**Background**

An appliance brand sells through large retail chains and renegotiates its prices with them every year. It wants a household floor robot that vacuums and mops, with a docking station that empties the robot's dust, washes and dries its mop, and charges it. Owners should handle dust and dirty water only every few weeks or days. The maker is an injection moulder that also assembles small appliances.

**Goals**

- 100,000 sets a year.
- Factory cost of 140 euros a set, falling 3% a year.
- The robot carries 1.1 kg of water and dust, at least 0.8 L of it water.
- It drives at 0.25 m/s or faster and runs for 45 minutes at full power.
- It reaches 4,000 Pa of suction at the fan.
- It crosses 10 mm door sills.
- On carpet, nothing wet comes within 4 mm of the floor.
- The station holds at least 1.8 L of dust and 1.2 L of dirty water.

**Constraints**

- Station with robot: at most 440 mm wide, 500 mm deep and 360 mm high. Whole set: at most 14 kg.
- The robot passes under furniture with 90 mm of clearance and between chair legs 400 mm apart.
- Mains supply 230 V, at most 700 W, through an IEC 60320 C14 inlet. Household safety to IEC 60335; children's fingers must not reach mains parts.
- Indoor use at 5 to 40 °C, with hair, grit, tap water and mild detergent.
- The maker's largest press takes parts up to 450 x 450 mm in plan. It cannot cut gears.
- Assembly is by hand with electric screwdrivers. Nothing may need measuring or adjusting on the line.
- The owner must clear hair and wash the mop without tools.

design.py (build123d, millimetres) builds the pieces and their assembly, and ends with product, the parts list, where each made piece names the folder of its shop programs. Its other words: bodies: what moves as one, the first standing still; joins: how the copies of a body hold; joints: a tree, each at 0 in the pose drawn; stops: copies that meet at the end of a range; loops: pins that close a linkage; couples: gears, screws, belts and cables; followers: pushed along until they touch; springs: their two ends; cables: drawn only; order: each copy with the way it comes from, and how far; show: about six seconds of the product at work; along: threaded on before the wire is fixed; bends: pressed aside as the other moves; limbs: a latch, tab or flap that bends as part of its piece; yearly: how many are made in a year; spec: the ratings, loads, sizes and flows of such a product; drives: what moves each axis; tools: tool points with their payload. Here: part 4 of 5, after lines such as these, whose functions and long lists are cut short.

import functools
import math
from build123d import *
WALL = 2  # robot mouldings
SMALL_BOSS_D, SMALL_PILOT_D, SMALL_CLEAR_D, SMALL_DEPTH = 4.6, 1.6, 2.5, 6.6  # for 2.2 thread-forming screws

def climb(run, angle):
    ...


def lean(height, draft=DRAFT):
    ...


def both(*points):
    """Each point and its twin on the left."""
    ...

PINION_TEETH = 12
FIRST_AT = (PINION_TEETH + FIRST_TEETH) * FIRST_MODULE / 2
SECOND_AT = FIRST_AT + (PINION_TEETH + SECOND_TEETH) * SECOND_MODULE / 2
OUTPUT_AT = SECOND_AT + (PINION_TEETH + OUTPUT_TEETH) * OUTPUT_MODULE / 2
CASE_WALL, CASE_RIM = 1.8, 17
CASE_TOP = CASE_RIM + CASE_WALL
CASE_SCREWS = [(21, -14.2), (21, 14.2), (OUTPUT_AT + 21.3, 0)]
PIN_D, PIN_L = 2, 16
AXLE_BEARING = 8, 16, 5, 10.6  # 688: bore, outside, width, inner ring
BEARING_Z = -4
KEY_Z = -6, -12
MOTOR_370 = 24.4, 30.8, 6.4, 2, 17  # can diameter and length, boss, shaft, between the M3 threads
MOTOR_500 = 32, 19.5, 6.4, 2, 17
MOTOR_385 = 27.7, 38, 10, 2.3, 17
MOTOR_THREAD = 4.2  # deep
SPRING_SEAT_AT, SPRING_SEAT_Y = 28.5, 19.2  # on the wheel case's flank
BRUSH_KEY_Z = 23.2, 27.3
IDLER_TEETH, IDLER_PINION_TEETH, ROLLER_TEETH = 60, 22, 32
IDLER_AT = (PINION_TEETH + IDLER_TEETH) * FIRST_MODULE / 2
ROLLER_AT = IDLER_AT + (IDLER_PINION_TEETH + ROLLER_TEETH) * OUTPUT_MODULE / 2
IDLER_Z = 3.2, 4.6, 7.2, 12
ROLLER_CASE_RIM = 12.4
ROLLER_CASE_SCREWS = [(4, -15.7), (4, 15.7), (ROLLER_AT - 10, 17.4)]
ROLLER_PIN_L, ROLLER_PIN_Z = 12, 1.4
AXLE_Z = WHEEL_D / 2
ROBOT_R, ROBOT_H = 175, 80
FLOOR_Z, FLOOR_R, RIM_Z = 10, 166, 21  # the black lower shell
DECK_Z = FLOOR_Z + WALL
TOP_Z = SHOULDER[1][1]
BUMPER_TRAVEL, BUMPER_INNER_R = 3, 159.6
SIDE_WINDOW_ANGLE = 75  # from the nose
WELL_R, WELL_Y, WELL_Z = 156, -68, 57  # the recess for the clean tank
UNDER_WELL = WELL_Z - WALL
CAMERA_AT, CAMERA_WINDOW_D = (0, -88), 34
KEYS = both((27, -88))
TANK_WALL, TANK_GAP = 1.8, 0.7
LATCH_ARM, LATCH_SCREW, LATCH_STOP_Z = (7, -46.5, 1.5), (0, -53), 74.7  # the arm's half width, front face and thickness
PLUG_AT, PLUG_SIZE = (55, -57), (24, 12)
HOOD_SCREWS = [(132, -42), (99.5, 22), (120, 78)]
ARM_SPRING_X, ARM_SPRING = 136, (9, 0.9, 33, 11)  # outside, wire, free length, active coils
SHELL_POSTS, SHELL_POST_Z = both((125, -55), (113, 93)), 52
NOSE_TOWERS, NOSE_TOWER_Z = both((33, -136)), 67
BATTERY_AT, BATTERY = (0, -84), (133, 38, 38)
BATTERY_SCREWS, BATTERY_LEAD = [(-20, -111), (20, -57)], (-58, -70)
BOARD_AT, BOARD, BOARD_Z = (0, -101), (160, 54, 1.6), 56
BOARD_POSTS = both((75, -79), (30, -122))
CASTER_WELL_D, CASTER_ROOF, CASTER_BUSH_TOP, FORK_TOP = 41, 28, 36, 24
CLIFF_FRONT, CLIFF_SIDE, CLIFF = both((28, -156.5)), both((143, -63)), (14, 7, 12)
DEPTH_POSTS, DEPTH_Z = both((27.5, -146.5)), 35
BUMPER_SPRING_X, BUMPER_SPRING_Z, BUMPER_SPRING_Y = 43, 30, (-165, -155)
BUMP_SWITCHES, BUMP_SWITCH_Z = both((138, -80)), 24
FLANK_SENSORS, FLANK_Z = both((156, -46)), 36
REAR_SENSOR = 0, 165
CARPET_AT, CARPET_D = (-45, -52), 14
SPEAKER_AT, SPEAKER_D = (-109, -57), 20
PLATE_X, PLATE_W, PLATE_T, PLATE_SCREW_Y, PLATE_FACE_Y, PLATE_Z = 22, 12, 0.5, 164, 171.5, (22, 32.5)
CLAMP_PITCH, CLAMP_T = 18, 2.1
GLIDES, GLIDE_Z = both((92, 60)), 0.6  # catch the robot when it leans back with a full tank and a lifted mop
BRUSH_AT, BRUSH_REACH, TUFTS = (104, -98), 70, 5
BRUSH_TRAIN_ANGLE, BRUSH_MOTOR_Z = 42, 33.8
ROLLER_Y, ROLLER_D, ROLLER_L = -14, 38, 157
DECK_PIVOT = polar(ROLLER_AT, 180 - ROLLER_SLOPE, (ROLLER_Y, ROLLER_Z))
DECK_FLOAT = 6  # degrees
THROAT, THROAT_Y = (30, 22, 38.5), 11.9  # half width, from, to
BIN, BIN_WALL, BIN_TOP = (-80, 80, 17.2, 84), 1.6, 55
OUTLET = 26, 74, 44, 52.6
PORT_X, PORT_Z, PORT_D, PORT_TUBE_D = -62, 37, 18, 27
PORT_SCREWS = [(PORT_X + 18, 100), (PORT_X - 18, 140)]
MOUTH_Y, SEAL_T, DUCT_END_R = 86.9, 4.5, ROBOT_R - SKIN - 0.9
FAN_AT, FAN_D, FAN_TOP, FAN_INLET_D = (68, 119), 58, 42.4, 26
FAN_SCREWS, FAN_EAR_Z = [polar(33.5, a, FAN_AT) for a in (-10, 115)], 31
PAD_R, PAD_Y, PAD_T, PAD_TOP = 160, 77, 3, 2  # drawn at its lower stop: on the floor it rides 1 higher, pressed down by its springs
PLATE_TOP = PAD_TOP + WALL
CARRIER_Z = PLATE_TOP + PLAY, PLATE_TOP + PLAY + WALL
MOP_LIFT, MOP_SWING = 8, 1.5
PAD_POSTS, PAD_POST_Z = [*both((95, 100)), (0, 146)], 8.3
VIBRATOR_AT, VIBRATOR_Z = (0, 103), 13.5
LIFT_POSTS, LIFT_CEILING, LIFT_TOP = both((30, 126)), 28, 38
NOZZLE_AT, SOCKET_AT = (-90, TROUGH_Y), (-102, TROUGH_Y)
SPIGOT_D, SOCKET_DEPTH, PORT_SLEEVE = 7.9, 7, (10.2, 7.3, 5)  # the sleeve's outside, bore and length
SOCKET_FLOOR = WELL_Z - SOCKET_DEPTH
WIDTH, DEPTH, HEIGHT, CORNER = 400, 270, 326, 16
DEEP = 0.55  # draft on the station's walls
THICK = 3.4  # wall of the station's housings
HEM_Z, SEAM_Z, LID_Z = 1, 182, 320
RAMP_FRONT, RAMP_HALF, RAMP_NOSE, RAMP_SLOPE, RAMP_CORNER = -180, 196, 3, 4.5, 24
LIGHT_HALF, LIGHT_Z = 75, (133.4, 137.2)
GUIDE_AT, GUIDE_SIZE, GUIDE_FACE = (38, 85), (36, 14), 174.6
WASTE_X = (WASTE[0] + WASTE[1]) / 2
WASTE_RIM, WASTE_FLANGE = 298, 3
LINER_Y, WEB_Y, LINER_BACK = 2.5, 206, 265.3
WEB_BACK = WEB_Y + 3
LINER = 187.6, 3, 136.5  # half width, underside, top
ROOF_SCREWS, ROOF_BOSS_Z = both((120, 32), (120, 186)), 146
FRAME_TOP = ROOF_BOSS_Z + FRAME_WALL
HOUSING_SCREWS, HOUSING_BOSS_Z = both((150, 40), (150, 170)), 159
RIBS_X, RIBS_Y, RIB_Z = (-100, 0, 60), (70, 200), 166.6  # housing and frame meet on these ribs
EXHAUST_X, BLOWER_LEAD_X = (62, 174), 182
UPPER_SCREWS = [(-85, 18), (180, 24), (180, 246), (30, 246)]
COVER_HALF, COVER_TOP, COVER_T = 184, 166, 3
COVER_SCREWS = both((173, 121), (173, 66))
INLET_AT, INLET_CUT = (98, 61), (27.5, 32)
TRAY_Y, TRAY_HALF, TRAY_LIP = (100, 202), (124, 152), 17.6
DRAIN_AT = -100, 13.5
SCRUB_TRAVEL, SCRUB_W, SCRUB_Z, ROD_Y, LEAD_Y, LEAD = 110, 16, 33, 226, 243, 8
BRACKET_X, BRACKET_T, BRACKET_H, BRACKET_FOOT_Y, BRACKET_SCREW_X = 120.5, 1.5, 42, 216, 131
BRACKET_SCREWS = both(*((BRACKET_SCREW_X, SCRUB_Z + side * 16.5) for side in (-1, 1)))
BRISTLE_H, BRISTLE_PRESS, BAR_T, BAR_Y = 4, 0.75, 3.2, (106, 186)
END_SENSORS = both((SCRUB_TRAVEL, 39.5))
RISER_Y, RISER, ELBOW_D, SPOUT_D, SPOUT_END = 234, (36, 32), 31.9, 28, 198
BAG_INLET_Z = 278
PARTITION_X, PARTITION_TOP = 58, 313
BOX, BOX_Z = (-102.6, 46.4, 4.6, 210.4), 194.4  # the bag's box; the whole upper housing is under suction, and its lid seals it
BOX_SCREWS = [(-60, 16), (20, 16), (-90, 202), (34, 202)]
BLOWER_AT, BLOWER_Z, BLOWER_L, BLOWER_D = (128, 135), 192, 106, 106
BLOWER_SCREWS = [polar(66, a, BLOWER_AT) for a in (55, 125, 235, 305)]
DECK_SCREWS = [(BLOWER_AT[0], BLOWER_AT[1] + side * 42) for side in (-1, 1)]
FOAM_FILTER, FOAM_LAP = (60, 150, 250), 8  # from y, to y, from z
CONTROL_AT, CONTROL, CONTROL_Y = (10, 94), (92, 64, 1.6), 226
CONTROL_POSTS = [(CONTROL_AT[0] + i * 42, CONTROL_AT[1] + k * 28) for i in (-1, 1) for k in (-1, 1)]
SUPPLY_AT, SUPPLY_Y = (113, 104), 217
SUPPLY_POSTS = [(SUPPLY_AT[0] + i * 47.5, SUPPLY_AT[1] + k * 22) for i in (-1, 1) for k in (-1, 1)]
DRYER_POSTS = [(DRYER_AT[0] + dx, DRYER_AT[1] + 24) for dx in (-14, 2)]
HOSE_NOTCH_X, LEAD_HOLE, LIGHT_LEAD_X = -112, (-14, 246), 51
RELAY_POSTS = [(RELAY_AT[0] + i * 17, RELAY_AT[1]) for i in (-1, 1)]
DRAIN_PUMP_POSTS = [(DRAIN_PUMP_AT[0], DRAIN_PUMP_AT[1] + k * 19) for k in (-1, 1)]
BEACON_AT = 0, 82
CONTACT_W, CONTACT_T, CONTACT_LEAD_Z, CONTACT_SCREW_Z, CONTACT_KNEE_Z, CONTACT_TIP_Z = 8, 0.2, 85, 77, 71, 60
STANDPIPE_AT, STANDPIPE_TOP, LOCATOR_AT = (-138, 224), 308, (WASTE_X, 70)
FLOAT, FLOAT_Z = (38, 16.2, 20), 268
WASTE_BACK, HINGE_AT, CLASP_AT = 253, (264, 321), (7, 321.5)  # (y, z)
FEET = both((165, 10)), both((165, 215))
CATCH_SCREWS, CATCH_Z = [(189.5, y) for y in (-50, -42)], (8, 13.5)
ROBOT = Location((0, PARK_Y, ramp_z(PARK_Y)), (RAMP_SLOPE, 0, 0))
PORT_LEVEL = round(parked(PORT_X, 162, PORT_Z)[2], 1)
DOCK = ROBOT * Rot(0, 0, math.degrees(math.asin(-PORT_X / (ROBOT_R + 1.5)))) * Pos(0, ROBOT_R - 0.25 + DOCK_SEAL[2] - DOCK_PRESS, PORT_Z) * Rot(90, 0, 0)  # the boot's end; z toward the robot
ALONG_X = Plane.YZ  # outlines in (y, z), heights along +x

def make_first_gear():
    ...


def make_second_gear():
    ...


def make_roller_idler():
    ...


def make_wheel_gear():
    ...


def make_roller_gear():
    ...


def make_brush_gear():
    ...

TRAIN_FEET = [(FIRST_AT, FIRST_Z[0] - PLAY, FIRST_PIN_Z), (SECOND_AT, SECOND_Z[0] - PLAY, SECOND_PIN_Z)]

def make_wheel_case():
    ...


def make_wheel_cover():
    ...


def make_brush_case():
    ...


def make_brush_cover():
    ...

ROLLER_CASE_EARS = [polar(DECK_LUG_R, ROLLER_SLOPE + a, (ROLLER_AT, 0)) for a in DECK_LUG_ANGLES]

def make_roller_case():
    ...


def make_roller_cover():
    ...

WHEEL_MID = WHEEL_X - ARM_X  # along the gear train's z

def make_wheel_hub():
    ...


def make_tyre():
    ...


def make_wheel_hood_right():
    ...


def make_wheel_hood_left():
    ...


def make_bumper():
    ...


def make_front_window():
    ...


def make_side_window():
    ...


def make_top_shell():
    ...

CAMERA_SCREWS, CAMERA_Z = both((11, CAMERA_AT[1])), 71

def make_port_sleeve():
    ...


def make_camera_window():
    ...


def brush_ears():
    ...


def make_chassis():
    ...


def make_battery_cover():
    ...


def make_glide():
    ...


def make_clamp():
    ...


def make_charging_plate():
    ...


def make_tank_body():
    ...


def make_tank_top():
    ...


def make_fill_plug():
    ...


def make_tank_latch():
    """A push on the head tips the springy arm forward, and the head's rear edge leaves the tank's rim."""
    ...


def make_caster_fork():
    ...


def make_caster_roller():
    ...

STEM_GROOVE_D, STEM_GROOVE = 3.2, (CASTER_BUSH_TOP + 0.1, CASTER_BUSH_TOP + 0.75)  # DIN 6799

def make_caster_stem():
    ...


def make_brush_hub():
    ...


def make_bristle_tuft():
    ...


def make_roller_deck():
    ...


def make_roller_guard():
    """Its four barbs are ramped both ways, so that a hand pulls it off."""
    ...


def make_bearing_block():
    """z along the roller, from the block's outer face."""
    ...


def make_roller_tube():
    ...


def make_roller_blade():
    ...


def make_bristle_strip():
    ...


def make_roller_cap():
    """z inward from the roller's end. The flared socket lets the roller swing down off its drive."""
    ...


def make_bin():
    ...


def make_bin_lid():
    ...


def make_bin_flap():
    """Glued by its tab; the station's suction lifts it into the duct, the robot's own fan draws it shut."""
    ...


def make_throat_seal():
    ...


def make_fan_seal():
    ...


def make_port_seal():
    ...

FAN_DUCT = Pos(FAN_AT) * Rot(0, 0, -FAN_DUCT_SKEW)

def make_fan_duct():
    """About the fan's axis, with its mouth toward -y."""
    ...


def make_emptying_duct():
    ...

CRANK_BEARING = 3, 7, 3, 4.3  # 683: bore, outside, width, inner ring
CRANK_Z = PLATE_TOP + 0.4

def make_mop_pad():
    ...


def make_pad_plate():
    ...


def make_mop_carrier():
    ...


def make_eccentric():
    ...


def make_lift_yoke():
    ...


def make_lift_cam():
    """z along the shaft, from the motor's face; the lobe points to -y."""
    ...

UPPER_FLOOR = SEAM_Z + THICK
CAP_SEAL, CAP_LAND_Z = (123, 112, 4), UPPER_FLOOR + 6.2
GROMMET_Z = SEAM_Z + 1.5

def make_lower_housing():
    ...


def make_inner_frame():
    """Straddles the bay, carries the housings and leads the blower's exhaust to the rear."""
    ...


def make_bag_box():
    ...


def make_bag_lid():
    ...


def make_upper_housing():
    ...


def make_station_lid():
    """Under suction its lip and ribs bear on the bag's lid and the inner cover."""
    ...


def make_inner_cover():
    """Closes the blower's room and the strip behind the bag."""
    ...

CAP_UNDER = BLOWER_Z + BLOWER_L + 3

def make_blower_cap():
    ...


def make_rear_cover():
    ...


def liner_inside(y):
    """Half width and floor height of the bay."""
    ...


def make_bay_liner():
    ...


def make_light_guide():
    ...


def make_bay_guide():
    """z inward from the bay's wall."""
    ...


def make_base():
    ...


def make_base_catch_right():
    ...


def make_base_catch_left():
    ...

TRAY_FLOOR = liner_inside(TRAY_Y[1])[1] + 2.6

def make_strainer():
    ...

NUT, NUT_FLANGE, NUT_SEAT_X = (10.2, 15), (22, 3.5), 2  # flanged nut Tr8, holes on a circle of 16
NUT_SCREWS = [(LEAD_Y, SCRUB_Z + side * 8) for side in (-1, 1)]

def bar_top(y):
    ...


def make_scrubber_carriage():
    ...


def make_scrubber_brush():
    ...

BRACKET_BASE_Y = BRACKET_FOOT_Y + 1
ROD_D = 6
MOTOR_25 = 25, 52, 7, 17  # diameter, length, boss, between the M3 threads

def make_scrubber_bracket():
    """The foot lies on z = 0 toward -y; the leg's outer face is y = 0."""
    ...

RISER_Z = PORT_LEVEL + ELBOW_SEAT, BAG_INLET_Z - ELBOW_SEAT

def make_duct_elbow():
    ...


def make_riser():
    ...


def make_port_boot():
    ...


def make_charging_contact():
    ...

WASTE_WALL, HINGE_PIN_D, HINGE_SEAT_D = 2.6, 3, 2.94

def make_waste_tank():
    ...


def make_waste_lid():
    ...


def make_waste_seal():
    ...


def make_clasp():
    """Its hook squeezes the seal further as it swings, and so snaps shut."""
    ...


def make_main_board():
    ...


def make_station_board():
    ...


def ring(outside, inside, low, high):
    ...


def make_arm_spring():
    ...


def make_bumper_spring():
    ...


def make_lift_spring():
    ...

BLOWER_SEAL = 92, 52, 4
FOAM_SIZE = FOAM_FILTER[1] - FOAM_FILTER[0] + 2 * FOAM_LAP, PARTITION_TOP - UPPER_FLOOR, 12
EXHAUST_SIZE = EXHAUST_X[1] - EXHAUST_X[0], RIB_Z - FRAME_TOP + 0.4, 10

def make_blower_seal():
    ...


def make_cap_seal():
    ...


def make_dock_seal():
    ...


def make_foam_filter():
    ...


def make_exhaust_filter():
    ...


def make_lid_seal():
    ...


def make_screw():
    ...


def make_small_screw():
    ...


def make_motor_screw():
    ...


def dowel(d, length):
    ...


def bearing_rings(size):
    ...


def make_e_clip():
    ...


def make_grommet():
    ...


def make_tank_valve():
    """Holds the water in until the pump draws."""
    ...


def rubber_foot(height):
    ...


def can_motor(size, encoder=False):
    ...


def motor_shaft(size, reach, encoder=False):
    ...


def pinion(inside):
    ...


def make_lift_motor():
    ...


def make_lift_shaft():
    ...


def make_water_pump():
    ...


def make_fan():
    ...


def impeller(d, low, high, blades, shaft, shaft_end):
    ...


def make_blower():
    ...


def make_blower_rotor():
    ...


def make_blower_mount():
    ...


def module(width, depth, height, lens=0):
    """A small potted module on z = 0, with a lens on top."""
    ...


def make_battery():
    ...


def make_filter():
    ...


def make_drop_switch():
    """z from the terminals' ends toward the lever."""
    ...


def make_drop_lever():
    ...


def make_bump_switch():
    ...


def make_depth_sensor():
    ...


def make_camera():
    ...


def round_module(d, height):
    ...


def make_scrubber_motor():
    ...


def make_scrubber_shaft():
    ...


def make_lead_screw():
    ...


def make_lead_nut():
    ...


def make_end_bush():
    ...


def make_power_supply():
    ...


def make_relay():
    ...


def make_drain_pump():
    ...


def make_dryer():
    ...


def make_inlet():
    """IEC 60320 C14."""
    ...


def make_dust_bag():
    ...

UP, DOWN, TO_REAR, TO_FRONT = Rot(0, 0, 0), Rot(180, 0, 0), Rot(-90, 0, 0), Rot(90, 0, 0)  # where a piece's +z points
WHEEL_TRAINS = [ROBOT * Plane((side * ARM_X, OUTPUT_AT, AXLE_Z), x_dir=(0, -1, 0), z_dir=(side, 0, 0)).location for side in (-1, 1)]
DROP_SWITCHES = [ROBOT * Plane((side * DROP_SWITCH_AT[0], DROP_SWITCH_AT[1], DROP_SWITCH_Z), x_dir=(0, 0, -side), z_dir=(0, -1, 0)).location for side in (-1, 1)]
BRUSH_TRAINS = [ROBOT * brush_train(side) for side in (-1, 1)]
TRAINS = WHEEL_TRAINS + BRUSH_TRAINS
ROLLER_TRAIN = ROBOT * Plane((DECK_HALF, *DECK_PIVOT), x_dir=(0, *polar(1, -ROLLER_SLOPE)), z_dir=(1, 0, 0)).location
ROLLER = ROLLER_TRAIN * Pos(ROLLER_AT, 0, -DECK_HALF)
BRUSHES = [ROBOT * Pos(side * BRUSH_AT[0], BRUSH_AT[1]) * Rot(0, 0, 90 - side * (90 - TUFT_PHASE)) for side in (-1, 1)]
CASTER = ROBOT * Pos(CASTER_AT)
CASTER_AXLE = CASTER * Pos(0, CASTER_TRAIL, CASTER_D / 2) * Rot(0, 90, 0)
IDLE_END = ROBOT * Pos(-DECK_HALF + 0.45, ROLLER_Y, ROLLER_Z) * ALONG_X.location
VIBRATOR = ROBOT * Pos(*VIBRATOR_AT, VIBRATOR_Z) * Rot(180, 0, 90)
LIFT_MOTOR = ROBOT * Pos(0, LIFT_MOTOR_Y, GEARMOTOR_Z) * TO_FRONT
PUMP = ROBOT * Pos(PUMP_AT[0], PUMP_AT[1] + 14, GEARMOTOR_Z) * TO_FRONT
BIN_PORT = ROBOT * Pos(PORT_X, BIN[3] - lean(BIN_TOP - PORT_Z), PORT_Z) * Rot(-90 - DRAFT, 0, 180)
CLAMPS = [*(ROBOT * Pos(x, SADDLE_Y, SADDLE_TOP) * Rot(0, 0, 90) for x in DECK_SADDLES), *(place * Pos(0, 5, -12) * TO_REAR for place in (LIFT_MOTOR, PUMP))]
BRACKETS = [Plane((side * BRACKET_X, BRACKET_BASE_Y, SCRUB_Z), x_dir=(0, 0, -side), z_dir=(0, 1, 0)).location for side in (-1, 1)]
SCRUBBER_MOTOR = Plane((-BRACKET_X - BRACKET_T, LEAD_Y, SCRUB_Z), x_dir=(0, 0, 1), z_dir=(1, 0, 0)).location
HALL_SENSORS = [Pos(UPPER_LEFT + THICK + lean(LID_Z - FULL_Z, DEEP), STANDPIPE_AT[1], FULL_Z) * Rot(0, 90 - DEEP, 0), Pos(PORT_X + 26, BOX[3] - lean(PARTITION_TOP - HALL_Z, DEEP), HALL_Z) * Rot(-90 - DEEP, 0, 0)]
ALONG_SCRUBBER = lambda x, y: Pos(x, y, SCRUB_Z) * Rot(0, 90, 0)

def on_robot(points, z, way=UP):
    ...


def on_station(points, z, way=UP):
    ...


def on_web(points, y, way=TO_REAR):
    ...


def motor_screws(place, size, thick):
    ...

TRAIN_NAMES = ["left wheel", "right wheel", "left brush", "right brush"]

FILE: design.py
SCREWS = {
    **{f"{name} hub": [train * Pos(OUTPUT_AT, 0, KEY_Z[1] - WALL) * DOWN] for name, train in zip(TRAIN_NAMES, WHEEL_TRAINS)},
    "hoods": on_robot(both(*HOOD_SCREWS), AXLE_Z + WALL),
    "main board": on_robot(BOARD_POSTS, BOARD_Z + BOARD[2]),
    "depth sensor": on_robot(DEPTH_POSTS, DEPTH_Z + WALL),
    "fan": on_robot(FAN_SCREWS, FAN_EAR_Z + WALL),
    "emptying duct": on_robot(PORT_SCREWS, PORT_Z),
    "yoke": on_robot(LIFT_POSTS, LIFT_TOP + 2.4),
    "top shell": on_robot(SHELL_POSTS, SHELL_POST_Z + WALL),
    "nose": on_robot(NOSE_TOWERS, NOSE_TOWER_Z - WALL, DOWN),
    "battery cover": on_robot(BATTERY_SCREWS, FLOOR_Z - 1.8, DOWN),
    "brackets": on_web(BRACKET_SCREWS, BRACKET_BASE_Y + BRACKET_T),
    "lead nut": [Pos(NUT_SEAT_X + NUT_FLANGE[1], *p) * Rot(0, 90, 0) for p in NUT_SCREWS],
    "station board": on_web(CONTROL_POSTS, CONTROL_Y + CONTROL[2]),
    "wall units": on_web(SUPPLY_POSTS + RELAY_POSTS + DRAIN_PUMP_POSTS + DRYER_POSTS, SUPPLY_Y + 1.6),
    "inner frame": on_station(ROOF_SCREWS, FRAME_TOP - 1),
    "lower housing": on_station(HOUSING_SCREWS, HOUSING_BOSS_Z + WALL),
    "bag box": on_station(BOX_SCREWS, BOX_Z + THICK),
    "upper housing": on_station(UPPER_SCREWS, UPPER_FLOOR),
    "blower cap": on_station(BLOWER_SCREWS, UPPER_FLOOR + 11.8),
    "inner cover": on_station(DECK_SCREWS, PARTITION_TOP + 3),
    "rear cover": on_web(COVER_SCREWS, LINER_BACK + COVER_T),
}
SMALL_SCREWS = {
    **{f"{name} cover": [train * Pos(*p, CASE_TOP) for p in CASE_SCREWS] for name, train in zip(TRAIN_NAMES, TRAINS)},
    **{f"{name} hub": [train * Pos(OUTPUT_AT, 0, BRUSH_KEY_Z[1] + 1.4)] for name, train in zip(TRAIN_NAMES[2:], BRUSH_TRAINS)},
    "roller cover": [ROLLER_TRAIN * Pos(*p, ROLLER_CASE_RIM + CASE_WALL) for p in ROLLER_CASE_SCREWS],
    "roller drive": [ROLLER_TRAIN * Pos(*p, CASE_WALL) for p in ROLLER_CASE_EARS],
    **{f"{name} clamps": [clamp * Pos(side * CLAMP_PITCH / 2, 0, CLAMP_T) for clamp in pair for side in (-1, 1)] for name, pair in (("deck", CLAMPS[:2]), ("motor", CLAMPS[2:]))},
    "brush drives": on_robot(brush_ears(), BRUSH_MOTOR_Z - CASE_RIM),
    "glides": on_robot(GLIDES, DECK_Z),
    "pad plate": on_robot(PAD_POSTS, PAD_POST_Z + 0.5),
    "charging plates": on_robot(both((PLATE_X, PLATE_SCREW_Y)), PLATE_Z[1]),
    "camera": on_robot(CAMERA_SCREWS, CAMERA_Z - 1.2, DOWN),
    "latch": on_robot(LATCH_SCREW, UNDER_WELL, DOWN),
    "contacts": on_web(both((PLATE_X, CONTACT_SCREW_Z)), WEB_Y - CONTACT_T, TO_FRONT),
    "catches": on_station(both(*CATCH_SCREWS), CATCH_Z[0], DOWN),
}
MOTOR_SCREWS = {  # with a locking patch
    **{f"{name} motor": motor_screws(train, MOTOR_370, CASE_WALL) for name, train in zip(TRAIN_NAMES, TRAINS)},
    "roller motor": motor_screws(ROLLER_TRAIN, MOTOR_385, CASE_WALL),
    "vibrator": motor_screws(VIBRATOR, MOTOR_370, 1.8),
    "scrubber motor": [SCRUBBER_MOTOR * Pos(side * MOTOR_25[3] / 2, 0, BRACKET_T) for side in (-1, 1)],
}
SCREW_KINDS = {"Screw": SCREWS, "Small screw": SMALL_SCREWS, "Motor screw": MOTOR_SCREWS}


def at(places, piece):
    return [place * piece for place in places]


def all_of(groups):
    return [place for places in groups.values() for place in places]


if __name__ == "__main__":
    axle_inner, axle_outer = bearing_rings(AXLE_BEARING)
    small_inner, small_outer = bearing_rings(CRANK_BEARING)
    axle_seats = [*(t * Pos(OUTPUT_AT, 0, BEARING_Z) for t in WHEEL_TRAINS), ROLLER_TRAIN * Pos(ROLLER_AT, 0, BEARING_Z)]
    wheels = [t * Pos(OUTPUT_AT, 0, WHEEL_MID) for t in WHEEL_TRAINS]
    assembly = Compound(children=[
        Location() * make_bay_liner(),  # Bay liner-1
        Location() * make_inner_frame(),  # Inner frame-1
        Pos(sum(EXHAUST_X) / 2, RIBS_Y[1] + EXHAUST_SIZE[2] / 2 - 1, FRAME_TOP + EXHAUST_SIZE[1] / 2) * TO_FRONT * make_exhaust_filter(),  # Exhaust filter-1
        Location() * make_lower_housing(),  # Lower housing-1
        Location() * make_upper_housing(),  # Upper housing-1
        Location() * make_station_lid(),  # Station lid-1
        Pos(0, 0, LID_Z) * make_lid_seal(),  # Lid seal-1
        Location() * make_inner_cover(),  # Inner cover-1
        Location() * make_rear_cover(),  # Rear cover-1
        Location() * make_base(),  # Base-1
        Location() * make_base_catch_left(),  # Left catch-1
        Location() * make_base_catch_right(),  # Right catch-1
        Pos(DRAIN_AT[0], TRAY_Y[1] - 0.6, TRAY_FLOOR) * make_strainer(),  # Strainer-1
        Location() * make_light_guide(),  # Light guide-1
        Pos(0, LINER_Y + 7.5, LIGHT_Z[1] - 0.1) * module(136, 6, 1.4),  # Light strip-1
        *at([Plane((side * liner_inside(GUIDE_AT[0] + GUIDE_SIZE[0] / 2)[0], *GUIDE_AT), x_dir=(0, 1, 0), z_dir=(-side, 0, 0)).location for side in (-1, 1)], make_bay_guide()),  # Bay guide
        *at([Pos(x, y, LINER[1] + lean(y - LINER_Y, DEEP)) * Rot(DEEP, 0, 0) for x, y in FEET[0]], rubber_foot(3)),  # Front foot
        *at([Pos(x, y, LINER[1] + lean(y - LINER_Y, DEEP)) * Rot(DEEP, 0, 0) for x, y in FEET[1]], rubber_foot(5)),  # Rear foot
        *at([Pos(side * PLATE_X, 0, 0) for side in (-1, 1)], make_charging_contact()),  # Charging contact
        *at([Pos(PORT_X, RISER_Y, PORT_LEVEL), Pos(PORT_X, RISER_Y, BAG_INLET_Z) * Rot(0, 180, 0)], make_duct_elbow()),  # Duct elbow

        Pos(PORT_X, RISER_Y, RISER_Z[0]) * make_riser(),  # Riser-1
        Location() * make_port_boot(),  # Port boot-1
        DOCK * Pos(0, 0, -0.8) * make_dock_seal(),  # Dock seal-1
        Pos(*LEAD_HOLE, GROMMET_Z) * make_grommet(),  # Grommet-1
        Location() * make_bag_box(),  # Bag box-1
        Location() * make_bag_lid(),  # Bag lid-1
        Location() * make_dust_bag(),  # Dust bag-1
        Pos(BOX[1] - 1.2, sum(FOAM_FILTER[:2]) / 2, UPPER_FLOOR + FOAM_SIZE[1] / 2) * ALONG_X.location * make_foam_filter(),  # Foam filter-1
        Pos(*BLOWER_AT, UPPER_FLOOR) * make_blower_mount(),  # Blower mount-1
        Pos(*BLOWER_AT, BLOWER_Z) * make_blower(),  # Blower-1
        Pos(*BLOWER_AT, BLOWER_Z) * make_blower_rotor(),  # Blower rotor-1
        Pos(*BLOWER_AT, CAP_UNDER - BLOWER_SEAL[2]) * make_blower_seal(),  # Blower seal-1
        Pos(*BLOWER_AT, CAP_LAND_Z) * make_cap_seal(),  # Cap seal-1
        Location() * make_blower_cap(),  # Blower cap-1
        *at(BRACKETS, make_scrubber_bracket()),  # Scrubber bracket
        SCRUBBER_MOTOR * make_scrubber_motor(),  # Scrubber motor-1
        SCRUBBER_MOTOR * make_scrubber_shaft(),  # Scrubber shaft-1
        SCRUBBER_MOTOR * make_lead_screw(),  # Lead screw-1
        ALONG_SCRUBBER(NUT_SEAT_X, LEAD_Y) * make_lead_nut(),  # Lead nut-1
        ALONG_SCRUBBER(BRACKET_X, LEAD_Y) * make_end_bush(),  # End bush-1
        ALONG_SCRUBBER(-125, ROD_Y) * dowel(ROD_D, 250),  # Guide rod-1
        Location() * make_scrubber_carriage(),  # Scrubber carriage-1
        Location((0, sum(BAR_Y) / 2, bar_top(sum(BAR_Y) / 2) - 0.05), (RAMP_SLOPE, 0, 0)) * make_scrubber_brush(),  # Scrubber brush-1
        *at(on_web(END_SENSORS, WEB_BACK), module(10, 6, 4, 3)),  # End sensor
        Pos(BEACON_AT[0], WEB_BACK + 6, BEACON_AT[1]) * TO_FRONT * module(14, 10, 6, 5),  # Beacon-1
        *at(HALL_SENSORS, module(12, 8, 3)),  # Hall sensor
        Pos(CONTROL_AT[0], CONTROL_Y, CONTROL_AT[1]) * TO_REAR * make_station_board(),  # Station board-1
        Location() * make_power_supply(),  # Power supply-1
        Location() * make_relay(),  # Blower relay-1
        Location() * make_drain_pump(),  # Drain pump-1
        Location() * make_dryer(),  # Dryer-1
        Pos(INLET_AT[0], LINER_BACK + COVER_T, INLET_AT[1]) * Rot(-90, 0, 180) * make_inlet(),  # Mains inlet-1
        Location() * make_waste_tank(),  # Waste tank-1
        Pos(0, 0, WASTE_RIM - 0.2) * make_waste_seal(),  # Waste seal-1
        Location() * make_waste_lid(),  # Waste lid-1
        Pos(WASTE_X, 0, 0) * make_clasp(),  # Clasp-1
        *at([Pos(WASTE_X - 20, *p) * Rot(0, 90, 0) for p in (HINGE_AT, CLASP_AT)], dowel(HINGE_PIN_D, 40)),  # Hinge pin
        Pos(*STANDPIPE_AT, FLOAT_Z) * ring(*FLOAT[:2], 0, FLOAT[2]),  # Float-1
        *at([Pos(*STANDPIPE_AT, SEAM_Z - SOCKET_DEPTH), ROBOT * Pos(*SOCKET_AT, SOCKET_FLOOR), *on_web(DRAIN_AT, WEB_Y + SOCKET_DEPTH, TO_FRONT)], make_port_sleeve()),  # Port sleeve

        ROBOT * make_chassis(),  # Chassis-1
        ROBOT * make_top_shell(),  # Top shell-1
        ROBOT * make_bumper(),  # Bumper-1
        ROBOT * make_front_window(),  # Front window-1
        *at([ROBOT * Rot(0, 0, a) for a in (-SIDE_WINDOW_ANGLE, SIDE_WINDOW_ANGLE, 180)], make_side_window()),  # Side window
        ROBOT * Pos(*CAMERA_AT, ROBOT_H - 1.2) * make_camera_window(),  # Camera window-1
        *at([ROBOT * Pos(side * BUMPER_SPRING_X, BUMPER_SPRING_Y[0], BUMPER_SPRING_Z) * TO_REAR for side in (-1, 1)], make_bumper_spring()),  # Bumper spring
        ROBOT * make_tank_body(),  # Tank body-1
        ROBOT * Pos(*SOCKET_AT, WELL_Z + TANK_WALL - 5) * make_tank_valve(),  # Tank valve-1
        ROBOT * make_tank_top(),  # Tank top-1
        ROBOT * Pos(*PLUG_AT, ROBOT_H) * make_fill_plug(),  # Fill plug-1
        ROBOT * make_tank_latch(),  # Tank latch-1
        ROBOT * make_wheel_hood_left(),  # Left wheel hood-1
        ROBOT * make_wheel_hood_right(),  # Right wheel hood-1
        *at(on_robot(both((ARM_SPRING_X, OUTPUT_AT - SPRING_SEAT_AT)), AXLE_Z + SPRING_SEAT_Y), make_arm_spring()),  # Arm spring
        *at(DROP_SWITCHES, make_drop_switch()),  # Drop switch
        *at(DROP_SWITCHES, make_drop_lever()),  # Drop lever
        *at(WHEEL_TRAINS, make_wheel_case()),  # Wheel case
        *at(WHEEL_TRAINS, make_wheel_cover()),  # Wheel cover
        *at(WHEEL_TRAINS, can_motor(MOTOR_370, True)),  # Wheel motor
        *at(WHEEL_TRAINS, motor_shaft(MOTOR_370, 8, True)),  # Wheel rotor
        *at(TRAINS, pinion(MOTOR_370[3])),  # Pinion
        *at([t * Pos(FIRST_AT, 0) for t in TRAINS], make_first_gear()),  # First gear
        *at([t * Pos(SECOND_AT, 0) for t in TRAINS], make_second_gear()),  # Second gear
        *at([t * Pos(x, 0, foot) for t in TRAINS for x, _, foot in TRAIN_FEET], dowel(PIN_D, PIN_L)),  # Gear pin
        *at([t * Pos(OUTPUT_AT, 0) for t in WHEEL_TRAINS], make_wheel_gear()),  # Wheel gear
        *at(axle_seats, axle_inner),  # Axle bearing inner
        *at(axle_seats, axle_outer),  # Axle bearing outer
        *at(wheels, make_wheel_hub()),  # Wheel hub
        *at(wheels, make_tyre()),  # Tyre
        CASTER * make_caster_fork(),  # Caster fork-1
        CASTER * make_caster_stem(),  # Caster stem-1
        CASTER * Pos(0, 0, STEM_GROOVE[0] + 0.025) * make_e_clip(),  # Stem clip-1
        CASTER_AXLE * make_caster_roller(),  # Caster roller-1
        *at([CASTER_AXLE * Pos(0, 0, -10), IDLE_END * Pos(0, 0, 1)], dowel(3, 20)),  # Axle pin
        *at(BRUSH_TRAINS, make_brush_case()),  # Brush case
        *at(BRUSH_TRAINS, make_brush_cover()),  # Brush cover
        *at(BRUSH_TRAINS, can_motor(MOTOR_500)),  # Brush motor
        *at(BRUSH_TRAINS, motor_shaft(MOTOR_500, 8)),  # Brush rotor
        *at([t * Pos(OUTPUT_AT, 0) for t in BRUSH_TRAINS], make_brush_gear()),  # Brush gear
        *at(BRUSHES, make_brush_hub()),  # Brush hub
        *at([b * Rot(0, 0, 360 / TUFTS * k) for b in BRUSHES for k in range(TUFTS)], make_bristle_tuft()),  # Bristle tuft
        ROBOT * make_roller_deck(),  # Roller deck-1
        ROBOT * make_roller_guard(),  # Roller guard-1
        ROBOT * Pos(0, THROAT_Y - 1.2, sum(THROAT[1:]) / 2) * TO_REAR * make_throat_seal(),  # Throat seal-1
        ROLLER_TRAIN * make_roller_case(),  # Roller case-1
        ROLLER_TRAIN * make_roller_cover(),  # Roller cover-1
        ROLLER_TRAIN * can_motor(MOTOR_385),  # Roller motor-1
        ROLLER_TRAIN * motor_shaft(MOTOR_385, 9),  # Roller rotor-1
        ROLLER_TRAIN * Pos(0, 0, 0.8) * pinion(MOTOR_385[3]),  # Roller pinion-1
        ROLLER_TRAIN * Pos(IDLER_AT, 0) * make_roller_idler(),  # Roller idler-1
        ROLLER_TRAIN * Pos(IDLER_AT, 0, ROLLER_PIN_Z) * dowel(PIN_D, ROLLER_PIN_L),  # Idler pin-1
        ROLLER_TRAIN * Pos(ROLLER_AT, 0) * make_roller_gear(),  # Roller gear-1
        ROLLER * make_roller_tube(),  # Roller tube-1
        *at([ROLLER * Pos(0, 0, ROLLER_L / 2) * DOWN, ROLLER * Pos(0, 0, -ROLLER_L / 2)], make_roller_cap()),  # Roller cap
        *at([ROLLER * Rot(0, 0, a) for a in (0, 120, 240)], make_roller_blade()),  # Roller blade
        *at([ROLLER * Rot(0, 0, a) for a in (60, 180, 300)], make_bristle_strip()),  # Bristle strip
        IDLE_END * make_bearing_block(),  # Bearing block-1
        IDLE_END * Pos(0, 0, 1) * small_inner,  # Roller bearing inner-1
        IDLE_END * Pos(0, 0, 1) * small_outer,  # Roller bearing outer-1
        *at(CLAMPS, make_clamp()),  # Clamp
        ROBOT * make_bin(),  # Bin-1
        ROBOT * make_bin_lid(),  # Bin lid-1
        ROBOT * make_filter(),  # Filter-1
        BIN_PORT * make_bin_flap(),  # Bin flap-1
        ROBOT * Pos(FAN_AT) * make_fan(),  # Fan-1
        ROBOT * Pos(FAN_AT) * impeller(50, RIM_Z + 8.6, FAN_TOP - 2.4, 9, 3, RIM_Z + 1.1),  # Fan rotor-1
        ROBOT * FAN_DUCT * make_fan_duct(),  # Fan duct-1
        ROBOT * Pos(sum(OUTLET[:2]) / 2, MOUTH_Y, sum(OUTLET[2:]) / 2 - 0.6) * TO_FRONT * make_fan_seal(),  # Fan seal-1
        ROBOT * make_emptying_duct(),  # Emptying duct-1
        BIN_PORT * Pos(0, 0, -0.25) * make_port_seal(),  # Port seal-1
        ROBOT * make_mop_carrier(),  # Mop carrier-1
        ROBOT * make_pad_plate(),  # Pad plate-1
        ROBOT * Pos(0, 0, PAD_TOP - PAD_T) * make_mop_pad(),  # Mop pad-1
        *at(on_robot(PAD_POSTS, PAD_POST_Z), ring(7, 3.2, 0, 0.5)),  # Washer
        VIBRATOR * can_motor(MOTOR_370),  # Vibrator motor-1
        VIBRATOR * motor_shaft(MOTOR_370, 4.7),  # Vibrator rotor-1
        ROBOT * Pos(VIBRATOR_AT) * make_eccentric(),  # Eccentric-1
        ROBOT * Pos(VIBRATOR_AT[0], VIBRATOR_AT[1] + MOP_SWING, CRANK_Z) * ring(CRANK_BEARING[1], CRANK_BEARING[0], 0, CRANK_BEARING[2]),  # Crank bearing-1
        *at(on_robot(LIFT_POSTS, CARRIER_Z[1]), make_lift_spring()),  # Lift spring
        ROBOT * make_lift_yoke(),  # Lift yoke-1
        LIFT_MOTOR * make_lift_motor(),  # Lift motor-1
        LIFT_MOTOR * make_lift_shaft(),  # Lift shaft-1
        LIFT_MOTOR * make_lift_cam(),  # Lift cam-1
        PUMP * make_water_pump(),  # Water pump-1
        ROBOT * Pos(*BATTERY_AT, FLOOR_Z) * make_battery(),  # Battery-1
        *at(on_robot(GLIDES, 0), make_glide()),  # Glide
        ROBOT * make_battery_cover(),  # Battery cover-1
        ROBOT * Pos(*BOARD_AT, BOARD_Z) * make_main_board(),  # Main board-1
        *at([ROBOT * Pos(side * PLATE_X, 0) for side in (-1, 1)], make_charging_plate()),  # Charging plate
        ROBOT * make_depth_sensor(),  # Depth sensor-1
        ROBOT * make_camera(),  # Camera-1
        *at(on_robot(KEYS, TOP_Z, DOWN), module(12, 12, 1.6)),  # Touch key
        *at(on_robot(CLIFF_FRONT, DECK_Z) + on_robot(CLIFF_SIDE, DECK_Z, Rot(0, 0, 90)), module(CLIFF[0] - 0.1, CLIFF[1] - 0.1, CLIFF[2])),  # Cliff sensor
        *at(on_robot(BUMP_SWITCHES, BUMP_SWITCH_Z), make_bump_switch()),  # Bump switch
        *at(on_robot(FLANK_SENSORS, FLANK_Z, Rot(0, 0, 90)) + on_robot(REAR_SENSOR, FLANK_Z), module(11.9, 4.9, 15)),  # Infrared sensor
        ROBOT * Pos(*CARPET_AT, DECK_Z) * round_module(CARPET_D, 10),  # Carpet sensor-1
        ROBOT * Pos(*SPEAKER_AT, DECK_Z) * round_module(SPEAKER_D, 4),  # Speaker-1

        *at(all_of(SCREWS), make_screw()),  # Screw
        *at(all_of(SMALL_SCREWS), make_small_screw()),  # Small screw
        *at(all_of(MOTOR_SCREWS), make_motor_screw()),  # Motor screw
    ])


# ---------------------------------------------------------------- pieces

WHITE, BLACK, GREY, SILVER, BLUE, NATURAL = "white plastic", "black plastic", "#2e3032 plastic", "#b4b6ba plastic", "#8fd0e6 plastic", "#e9e6da plastic"
MADE = {
    ("PC-ABS V0", WHITE): ["Lower housing", "Upper housing", "Rear cover", "Station lid"],
    ("PC-ABS V0", GREY): ["Bay liner", "Inner frame", "Bag box", "Bag lid", "Inner cover"],
    ("PBT-GF30 V0", BLACK): ["Blower cap"],
    ("PC-ABS", WHITE): ["Top shell", "Bumper"],
    ("PC-ABS", BLACK): ["Chassis", "Battery cover"],
    ("ABS", WHITE): ["Waste lid", "Bay guide"],
    ("ABS", GREY): ["Base", "Duct elbow", "Strainer", "Wheel hub", "Fan duct", "Emptying duct", "Mop carrier", "Pad plate", "Roller cap", "Roller guard"],
    ("ABS", SILVER): ["Left wheel hood", "Right wheel hood", "Bin lid"],
    ("ABS", BLACK): ["Brush hub", "Roller deck", "Clamp"],
    ("PC", "#0c0d10 plastic"): ["Front window", "Side window", "Camera window"],
    ("ABS", "clear"): ["Bin"],
    ("PC", "#aee6f5 plastic"): ["Light guide"],
    ("ABS", "clear grey"): ["Tank body", "Tank top"],
    ("ABS", "#4b4c4f plastic"): ["Waste tank"],
    ("acetal (POM)", NATURAL): ["First gear", "Second gear", "Wheel gear", "Brush gear", "Roller idler", "Roller gear", "Eccentric", "Lift cam", "Lift yoke", "Bearing block", "Caster roller"],
    ("acetal (POM)", BLACK): ["Glide"],
    ("acetal (POM)", BLUE): ["Left catch", "Right catch"],
    ("acetal (POM)", SILVER): ["Clasp", "Tank latch"],
    ("PA6", BLACK): ["Wheel case", "Wheel cover", "Brush case", "Brush cover", "Roller case", "Roller cover", "Caster fork", "Scrubber carriage"],
    ("TPU", "black rubber"): ["Tyre"],
    ("TPE", "black rubber"): ["Port boot", "Port sleeve", "Blower mount", "Roller blade"],
    ("silicone", "#8fd0e6 rubber"): ["Fill plug"],
    ("rubber EPDM", "black rubber"): ["Bin flap"],
    ("foam", "black foam"): ["Throat seal", "Fan seal", "Port seal", "Dock seal", "Blower seal", "Cap seal", "Lid seal", "Waste seal", "Foam filter", "Exhaust filter"],  # seals closed-cell, filters open-cell
    ("felt", "grey felt"): ["Mop pad"],
    ("PVC", GREY): ["Riser", "Roller tube"],
    ("brass C260", "nickel"): ["Charging plate"],
    ("phosphor bronze", "nickel"): ["Charging contact"],
    ("stainless steel 304", "stainless steel"): ["Scrubber bracket", "Arm spring", "Bumper spring", "Lift spring"],
    ("cold-heading steel C10C", "zinc steel"): ["Caster stem"],
    ("FR4", "green"): ["Main board", "Station board"],
}
STANDARD = {
    "Screw": "TAPPING 2.9x9.5", "Small screw": "TAPPING 2.2x6.5", "Motor screw": "ISO7045 M3x5", "Washer": "ISO7089 M3", "Stem clip": "DIN6799 3.2",
    "Gear pin": "ISO2338 2x16", "Idler pin": "ISO2338 2x12",
    "Axle bearing inner": "BEARING 688", "Axle bearing outer": "BEARING 688", "Roller bearing inner": "BEARING 683", "Roller bearing outer": "BEARING 683", "Crank bearing": "BEARING 683",
    "Front foot": "FOOT 12x3", "Rear foot": "FOOT 12x5",
}
UNITS = [  # name as sold, finish, grams of each part
    ("DC motor 370, 12 V, 4800 rpm, 6 W, knurled shaft, with Hall encoder", "zinc steel", {"Wheel motor": 42, "Wheel rotor": 14}),
    ("DC motor 500, 12 V, 7500 rpm, 2 W, knurled shaft", "zinc steel", {"Brush motor": 33, "Brush rotor": 12}),
    ("DC motor 385, 14.4 V, 8700 rpm, 15 W, knurled shaft", "zinc steel", {"Roller motor": 56, "Roller rotor": 22}),
    ("DC motor 370, 12 V, 2500 rpm, 2 W, knurled shaft", "zinc steel", {"Vibrator motor": 38, "Vibrator rotor": 12}),
    ("spur gear motor 12 x 10, 12 V, 30 rpm, 1 W", "zinc steel", {"Lift motor": 9, "Lift shaft": 1}),
    ("spur gear motor 25GA370, 12 V, 375 rpm, 4 W", "zinc steel", {"Scrubber motor": 88, "Scrubber shaft": 2}),
    ("lead screw Tr8 x 8, stainless, ends machined, with flanged acetal nut", "stainless steel", {"Lead screw": 82, "Lead nut": 2.5}),
    ("brushless motor 14.4 V 40 W, 33000 rpm, with driver, impeller and scroll, for 4000 Pa", BLACK, {"Fan": 120, "Fan rotor": 25}),
    ("vacuum blower motor 230 V 650 W, with thermal fuse and earth tab", "zinc steel", {"Blower": 720, "Blower rotor": 330}),
    ("nylon pinion, module 0.5, 12 teeth, for a knurled 2 mm shaft", NATURAL, {"Pinion": 0.2}),
    ("nylon pinion, module 0.5, 12 teeth, for a knurled 2.3 mm shaft", NATURAL, {"Roller pinion": 0.2}),
    ("ground stainless steel rod 6 x 250", "stainless steel", {"Guide rod": 56}),
    ("knurled stainless steel pin 3 x 40", "stainless steel", {"Hinge pin": 2.2}),
    ("knurled stainless steel pin 3 x 20", "stainless steel", {"Axle pin": 1.1}),
    ("rubber grommet for a 5 mm hole, 5 x 3, 1.5 mm panel", "black rubber", {"Grommet": 0.19}),
    ("flanged plastic bush 5 x 7 x 6.4", NATURAL, {"End bush": 0.3}),
    ("nylon bristle tuft 60 long", BLACK, {"Bristle tuft": 0.4}),
    ("nylon strip brush 153 x 10", BLACK, {"Bristle strip": 2}),
    ("nylon strip brush 80 x 10 x 4", BLACK, {"Scrubber brush": 2}),
    ("lithium-ion battery pack 14.4 V 5.2 Ah, 8 cells 18650, with protection board and thermistor", "#2f6fb8 plastic", {"Battery": 400}),
    ("pleated HEPA filter 102 x 32 x 8", "white paper", {"Filter": 9}),
    ("fleece dust bag 2.1 L, with a magnet in its collar", "white fabric", {"Dust bag": 25}),
    ("ring float 38 x 16 x 20, with an N42 ring magnet 30 x 24 x 3 in its foot", WHITE, {"Float": 11}),
    ("silicone duckbill valve 4.3 x 5", "white rubber", {"Tank valve": 0.1}),
    ("peristaltic micro pump 12 V 1 W", BLACK, {"Water pump": 20}),
    ("diaphragm pump 20 V 6 W", BLACK, {"Drain pump": 95}),
    ("warm-air blower 20 V 25 W with PTC heater, thermostat and thermal fuse", BLACK, {"Dryer": 60}),
    ("isolated power supply 230 V to 20 V 65 W, class II, open frame", "green", {"Power supply": 150}),
    ("relay module 10 A 250 V, coil 20 V, with diode", "#2f6fb8 plastic", {"Blower relay": 18}),
    ("IEC appliance inlet C14, 10 A, with fuse, snap-in, 3 mm panel", BLACK, {"Mains inlet": 15}),
    ("wheel-drop lever switch 12.8 x 6.5 x 5.8, 1 A", BLACK, {"Drop switch": 0.9, "Drop lever": 0.1}),
    ("slotted optical switch 3.3 V", BLACK, {"Bump switch": 1}),
    ("infrared cliff sensor module 3.3 V", BLACK, {"Cliff sensor": 2}),
    ("infrared wall and beacon sensor module 3.3 V", BLACK, {"Infrared sensor": 2}),
    ("time-of-flight depth sensor module 3.3 V", BLACK, {"Depth sensor": 9}),
    ("navigation camera module 3.3 V", BLACK, {"Camera": 4}),
    ("capacitive touch key module 3.3 V", "green", {"Touch key": 1}),
    ("ultrasonic carpet sensor module 3.3 V", "aluminium", {"Carpet sensor": 3}),
    ("speaker 20 mm, 8 ohm, 0.5 W", BLACK, {"Speaker": 3}),
    ("Hall sensor module 3.3 V, switching at 1.5 mT", BLACK, {"Hall sensor": 1}),
    ("reflective optical sensor module 3.3 V", BLACK, {"End sensor": 1}),
    ("infrared beacon module 3.3 V", BLACK, {"Beacon": 2}),
    ("LED strip 20 V 0.5 W, ice blue", "#9fe8ff plastic", {"Light strip": 2}),
]


def tapped(points, depth):
    return [{"male": False, "d": 3, "pitch": 0.5, "from": [*p, 0], "to": [*p, -depth]} for p in points]


pieces = {name: {"folder": name.lower().replace(" ", "_"), "material": material, "finish": finish} for (material, finish), names in MADE.items() for name in names}
pieces |= {name: {"bought": size} for name, size in STANDARD.items()}
pieces |= {name: {"bought": sold, "finish": finish, "grams": grams} for sold, finish, parts in UNITS for name, grams in parts.items()}
for motor in ("Wheel motor", "Brush motor", "Roller motor", "Vibrator motor"):
    pieces[motor]["threads"] = tapped([(0, side * MOTOR_370[4] / 2) for side in (-1, 1)], MOTOR_THREAD)
pieces["Tank valve"]["material"], pieces["Grommet"]["material"] = "silicone", "rubber"
pieces["Scrubber motor"]["threads"] = tapped(both((MOTOR_25[3] / 2, 0)), MOTOR_THREAD)
for springy in ("Charging contact", "Stem clip", "Bristle tuft", "Scrubber brush", "Drop lever", "Grommet"):
    pieces[springy]["flexible"] = True


def one(*names, number=1):
    return [f"{name}-{number}" for name in names]


def some(name, *numbers):
    return [f"{name}-{n}" for n in numbers]


def every(name, count):
    return some(name, *range(1, count + 1))


def screws(*groups):
    """The copies of these groups of screws."""
    names = [(group, f"{kind}-{n}") for kind, sets in SCREW_KINDS.items() for n, group in enumerate((g for g, places in sets.items() for _ in places), 1)]
    return [name for group, name in names if group in groups]


def spot(place, *point):
    return [round(v, 4) for v in (place * Pos(*point or (0, 0, 0))).position]


def way(place, *direction):
    return [round(v, 6) for v in (place * Pos(*direction)).position - place.position]


ABOVE, BELOW, AHEAD, BEHIND = (way(ROBOT, *d) for d in ((0, 0, 1), (0, 0, -1), (0, -1, 0), (0, 1, 0)))
TOP, UNDER, FRONT, REAR, LEFT, RIGHT = [0, 0, 1], [0, 0, -1], [0, -1, 0], [0, 1, 0], [-1, 0, 0], [1, 0, 0]

# ---------------------------------------------------------------- bodies and joints

bodies = {
    "station": one("Bay liner"),
    "station lid": one("Station lid"),
    "waste tank": one("Waste tank", "Waste seal", "Hinge pin"),
    "waste lid": one("Waste lid"),
    "clasp": ["Clasp-1", "Hinge pin-2"],
    "float": one("Float"),
    "blower rotor": one("Blower rotor"),
    "scrubber": [*one("Scrubber carriage", "Scrubber brush", "Lead nut"), *screws("lead nut")],
    "lead screw": one("Lead screw", "Scrubber shaft"),
    "chassis": [
        *one("Chassis", "Top shell", "Camera window", "Tank latch", "Left wheel hood", "Right wheel hood", "Fan", "Fan duct", "Fan seal", "Emptying duct", "Lift motor", "Water pump"),
        *one("Battery", "Battery cover", "Main board", "Depth sensor", "Camera", "Carpet sensor", "Speaker"), "Side window-3", "Port sleeve-2",
        *(copy for name in ("Bumper spring", "Arm spring", "Drop switch", "Drop lever", "Brush case", "Brush cover", "Brush motor", "Charging plate", "Touch key", "Bump switch", "Glide") for copy in every(name, 2)),
        *every("Clamp", 4), *every("Cliff sensor", 4), *every("Infrared sensor", 3), *some("Gear pin", 5, 6, 7, 8),
        *screws("hoods", "brush drives", "main board", "depth sensor", "fan", "emptying duct", "top shell", "nose", "battery cover", "deck clamps", "motor clamps", "charging plates", "camera", "latch", "glides"),
        *screws("left brush cover", "right brush cover", "left brush motor", "right brush motor"),
    ],
    "bumper": [*one("Bumper", "Front window"), *every("Side window", 2)],
    "clean tank": one("Tank body", "Tank valve", "Tank top", "Fill plug"),
    "bin": one("Bin", "Bin lid", "Filter", "Bin flap", "Port seal"),
    "caster": one("Caster fork", "Caster stem", "Stem clip", "Axle pin"),
    "caster roller": one("Caster roller"),
    "deck": [*one("Roller deck", "Roller guard", "Throat seal", "Roller case", "Roller cover", "Roller motor", "Idler pin", "Bearing block", "Roller bearing outer"), "Axle bearing outer-3",
             *screws("roller cover", "roller drive", "roller motor")],
    "roller": [*one("Roller tube", "Roller gear", "Roller bearing inner"), "Axle bearing inner-3", "Axle pin-2", *every("Roller cap", 2), *every("Roller blade", 3), *every("Bristle strip", 3)],
    "roller idler": one("Roller idler"),
    "roller rotor": one("Roller rotor", "Roller pinion"),
    "fan rotor": one("Fan rotor"),
    "mop": [*one("Mop carrier", "Vibrator motor", "Lift yoke"), *every("Lift spring", 2), *screws("yoke", "vibrator")],
    "pad": [*one("Pad plate", "Mop pad"), *every("Washer", 3), *screws("pad plate")],
    "vibrator": one("Vibrator rotor", "Eccentric", "Crank bearing"),
    "lift cam": one("Lift shaft", "Lift cam"),
}


def joint(kind, name, on, point, axis, **more):
    return {"name": name, "type": kind, "on": on, "moves": name, "at": list(point), "axis": axis, **more}


def mesh(follower, driver, ratio, *between):
    return {"follows": follower, "drive": driver, "ratio": ratio, "between": list(between)}


def stop(name, value, *between):
    return {"joint": name, "at": value, "between": list(between)}


def drive(name, motor, rotor, rated, peak, rpm):
    return {"joint": name, "by": [motor, rotor], "rated": rated, "peak": peak, "speed": 6 * rpm}


CLEAR_OF_BASE, RUN = 420, 700  # the robot's way out of the station
OUTSIDE = {"travel.slide": CLEAR_OF_BASE}
RAMP_FOOT = 0, RAMP_FRONT - RAMP_NOSE / climb(1, RAMP_SLOPE), 0
LATCH_ROOT_Z = WELL_Z + SMALL_DEPTH + 2
LATCH_BEND, FLAP_LIFT, CLASP_SWING, LID_SWING, CAM_TURN = 10, 50, 27.5, 104, 180
FLOAT_RISE = HEIGHT - 2.6 - FLOAT[2] - FLOAT_Z

joints = [
    # The robot drives and steers freely on its wheels, and rolls over the chocks and down the ramp
    joint("turn-slide", "travel", "station", RAMP_FOOT, FRONT, moves="chassis", about=RIGHT, range={"slide": [0, RUN], "turn": [-RAMP_SLOPE, 0]}, after=OUTSIDE,
          lifts_off=True, comes_out=True, holds_by=one("Tyre", "Base")),
    joint("slide", "station lid", "station", (0, DEPTH / 2, LID_Z), TOP, range=[0, 30], loose=True),
    joint("slide", "waste tank", "station", (*STANDPIPE_AT, SEAM_Z), TOP, range=[0, 30], loose=True),
    joint("hinge", "waste lid", "waste tank", (WASTE_X, *HINGE_AT), LEFT, range=[0, LID_SWING], after={"clasp": CLASP_SWING}, holds_by="hand"),
    joint("hinge", "clasp", "waste lid", (WASTE_X, *CLASP_AT), LEFT, range=[0, CLASP_SWING], holds_by=one("Clasp", "Waste tank")),
    joint("slide", "float", "waste tank", (*STANDPIPE_AT, FLOAT_Z), TOP, range=[0, FLOAT_RISE], holds_by="load"),
    joint("hinge", "blower rotor", "station", (*BLOWER_AT, BLOWER_Z), TOP),
    joint("slide", "scrubber", "station", (0, ROD_Y, SCRUB_Z), RIGHT, range=[-SCRUB_TRAVEL, SCRUB_TRAVEL]),
    joint("hinge", "lead screw", "station", (0, LEAD_Y, SCRUB_Z), RIGHT),
    joint("slide", "bumper", "chassis", spot(ROBOT, 0, NOSE_TOWERS[0][1], TOP_Z), BEHIND, range=[0, BUMPER_TRAVEL]),  # a knock on one side also skews it
    joint("slide", "clean tank", "chassis", spot(ROBOT, *SOCKET_AT, WELL_Z), ABOVE, range=[0, 90], comes_out=True, lifts_off=True, after={**OUTSIDE, "latch": LATCH_BEND}),
    joint("slide", "bin", "chassis", spot(ROBOT, 0, 50, BIN_TOP), ABOVE, range=[0, 70], comes_out=True, lifts_off=True, after={**OUTSIDE, "latch": LATCH_BEND, "clean tank": 90}),
    joint("hinge", "caster", "chassis", spot(CASTER, 0, 0, CASTER_ROOF), ABOVE, after=OUTSIDE),
    joint("hinge", "caster roller", "caster", spot(CASTER_AXLE), RIGHT),
    joint("hinge", "deck", "chassis", spot(ROBOT, 0, *DECK_PIVOT), RIGHT, range=[0, DECK_FLOAT]),
    joint("hinge", "roller", "deck", spot(ROLLER), RIGHT),
    joint("hinge", "roller idler", "deck", spot(ROLLER_TRAIN, IDLER_AT, 0, IDLER_Z[2]), RIGHT),
    joint("hinge", "roller rotor", "deck", spot(ROLLER_TRAIN), RIGHT),
    joint("hinge", "fan rotor", "chassis", spot(ROBOT, *FAN_AT, RIM_Z + 8), ABOVE),
    joint("hinge", "lift cam", "chassis", spot(LIFT_MOTOR), AHEAD, range=[0, CAM_TURN]),
    joint("slide", "mop", "chassis", spot(ROBOT, 0, LIFT_POSTS[0][1], LIFT_TOP), ABOVE, range=[0, MOP_LIFT]),
    joint("hinge", "vibrator", "mop", spot(VIBRATOR), ABOVE),
    joint("slide", "pad", "mop", spot(ROBOT, *VIBRATOR_AT, PLATE_TOP), RIGHT, range=[-MOP_SWING, MOP_SWING]),
]
couples = [
    mesh("roller idler", "roller", -ROLLER_TEETH / IDLER_PINION_TEETH, *one("Roller idler", "Roller gear")),
    mesh("roller rotor", "roller idler", -IDLER_TEETH / PINION_TEETH, *one("Roller pinion", "Roller idler")),
    {**mesh("lead screw", "scrubber", -360 / LEAD, *one("Lead screw", "Lead nut")), "unit": True},
]
stops = [
    stop("bumper", 0, *one("Bumper", "Top shell")), stop("bumper", BUMPER_TRAVEL, *one("Bumper", "Top shell")),
    stop("deck", 0, *one("Roller deck", "Chassis")), stop("deck", DECK_FLOAT, *one("Roller deck", "Top shell")),
    stop("waste lid", 0, *one("Waste lid", "Waste seal")), stop("waste lid", LID_SWING, *one("Waste lid", "Waste tank")),
    stop("clasp", 0, *one("Clasp", "Waste lid")), stop("clasp", CLASP_SWING, *one("Clasp", "Waste lid")),
    stop("lift cam", 0, *one("Lift cam", "Chassis")), stop("lift cam", CAM_TURN, *one("Lift cam", "Chassis")),
    stop("float", 0, *one("Float", "Waste tank")), stop("float", FLOAT_RISE, *one("Float", "Waste lid")),
]
drives = [
    drive("roller", "Roller motor-1", "Roller rotor-1", 0.06, 0.35, 1200),
    drive("lift cam", "Lift motor-1", "Lift shaft-1", 0.06, 0.22, 30),
    drive("vibrator", "Vibrator motor-1", "Vibrator rotor-1", 0.005, 0.02, 2500),
    drive("fan rotor", "Fan-1", "Fan rotor-1", 0.009, 0.017, 33000),
    drive("blower rotor", "Blower-1", "Blower rotor-1", 0.14, 0.4, 28000),
    {"joint": "scrubber", "by": one("Scrubber motor", "Scrubber shaft"), "rated": 15, "peak": 60, "speed": 50},
]

joins = [
    *([a, b, "glue"] for b, copies in {
        "Bay liner-1": [*every("Front foot", 2), *every("Rear foot", 2), *every("End sensor", 2), *every("Bay guide", 2), *one("Light guide", "Beacon", "Duct elbow"), "Port sleeve-3"],
        "Lower housing-1": one("Port sleeve"), "Port boot-1": one("Dock seal"), "Upper housing-1": one("Lid seal", "Cap seal", "Hall sensor", "Riser"), "Bag box-1": ["Hall sensor-2"], "Inner frame-1": one("Exhaust filter"),
        "Light guide-1": one("Light strip"), "Blower cap-1": one("Blower seal"), "Scrubber carriage-1": one("Scrubber brush"), "Waste tank-1": one("Waste seal"),
        "Riser-1": every("Duct elbow", 2),
        "Bumper-1": ["Front window-1", *every("Side window", 2)],
        "Top shell-1": ["Camera window-1", "Side window-3", "Port sleeve-2", *every("Touch key", 2)],
        "Chassis-1": [*one("Carpet sensor", "Speaker"), *every("Cliff sensor", 4), *every("Bump switch", 2), *every("Drop switch", 2), *every("Infrared sensor", 3)],
        "Roller deck-1": one("Throat seal"), "Fan duct-1": one("Fan", "Fan seal"), "Bin-1": one("Bin flap", "Port seal"),
        "Pad plate-1": one("Mop pad"),  # it clings by hook-and-loop and peels off for washing
        "Roller tube-1": [*every("Roller cap", 2), *every("Roller blade", 3), *every("Bristle strip", 3)],
    }.items() for a in copies),
    *([a, b, "press"] for b, copies in {
        "Duct elbow-1": one("Port boot"), "Duct elbow-2": one("Dust bag"),  # both are stretched over the spout
        "Upper housing-1": one("Blower mount"), "Blower mount-1": one("Blower"),
        "Guide rod-1": every("Scrubber bracket", 2), "Scrubber bracket-2": one("End bush"), "Scrubber shaft-1": one("Lead screw"),
        "Waste tank-1": one("Hinge pin"), "Clasp-1": ["Hinge pin-2"],
        "Tank body-1": one("Tank valve"), "Tank top-1": one("Fill plug"), "Caster fork-1": one("Caster stem", "Axle pin"),
        "Roller case-1": ["Idler pin-1", "Axle bearing outer-3"], "Roller gear-1": ["Axle bearing inner-3"], "Roller rotor-1": one("Roller pinion"),
        "Bearing block-1": one("Roller bearing outer"), "Axle pin-2": ["Roller bearing inner-1", "Roller cap-2"],
        "Eccentric-1": one("Vibrator rotor", "Crank bearing"), "Lift shaft-1": one("Lift cam"),  # on a knurl, or keyed by a flat
    }.items() for a in copies),
    *([*one(a, b), "snap"] for a, b in (("Left catch", "Bay liner"), ("Right catch", "Bay liner"), ("Mains inlet", "Rear cover"), ("Roller guard", "Roller deck"), ("Stem clip", "Caster stem"),
                                          ("Bin lid", "Bin"), ("Grommet", "Upper housing"))),
    [*one("Tank top", "Tank body"), "weld"],  # on a hot plate
    [*one("Strainer", "Base"), "rests"], [*one("Bag lid", "Bag box"), "rests"],
]
springs, spur_drives = [], []
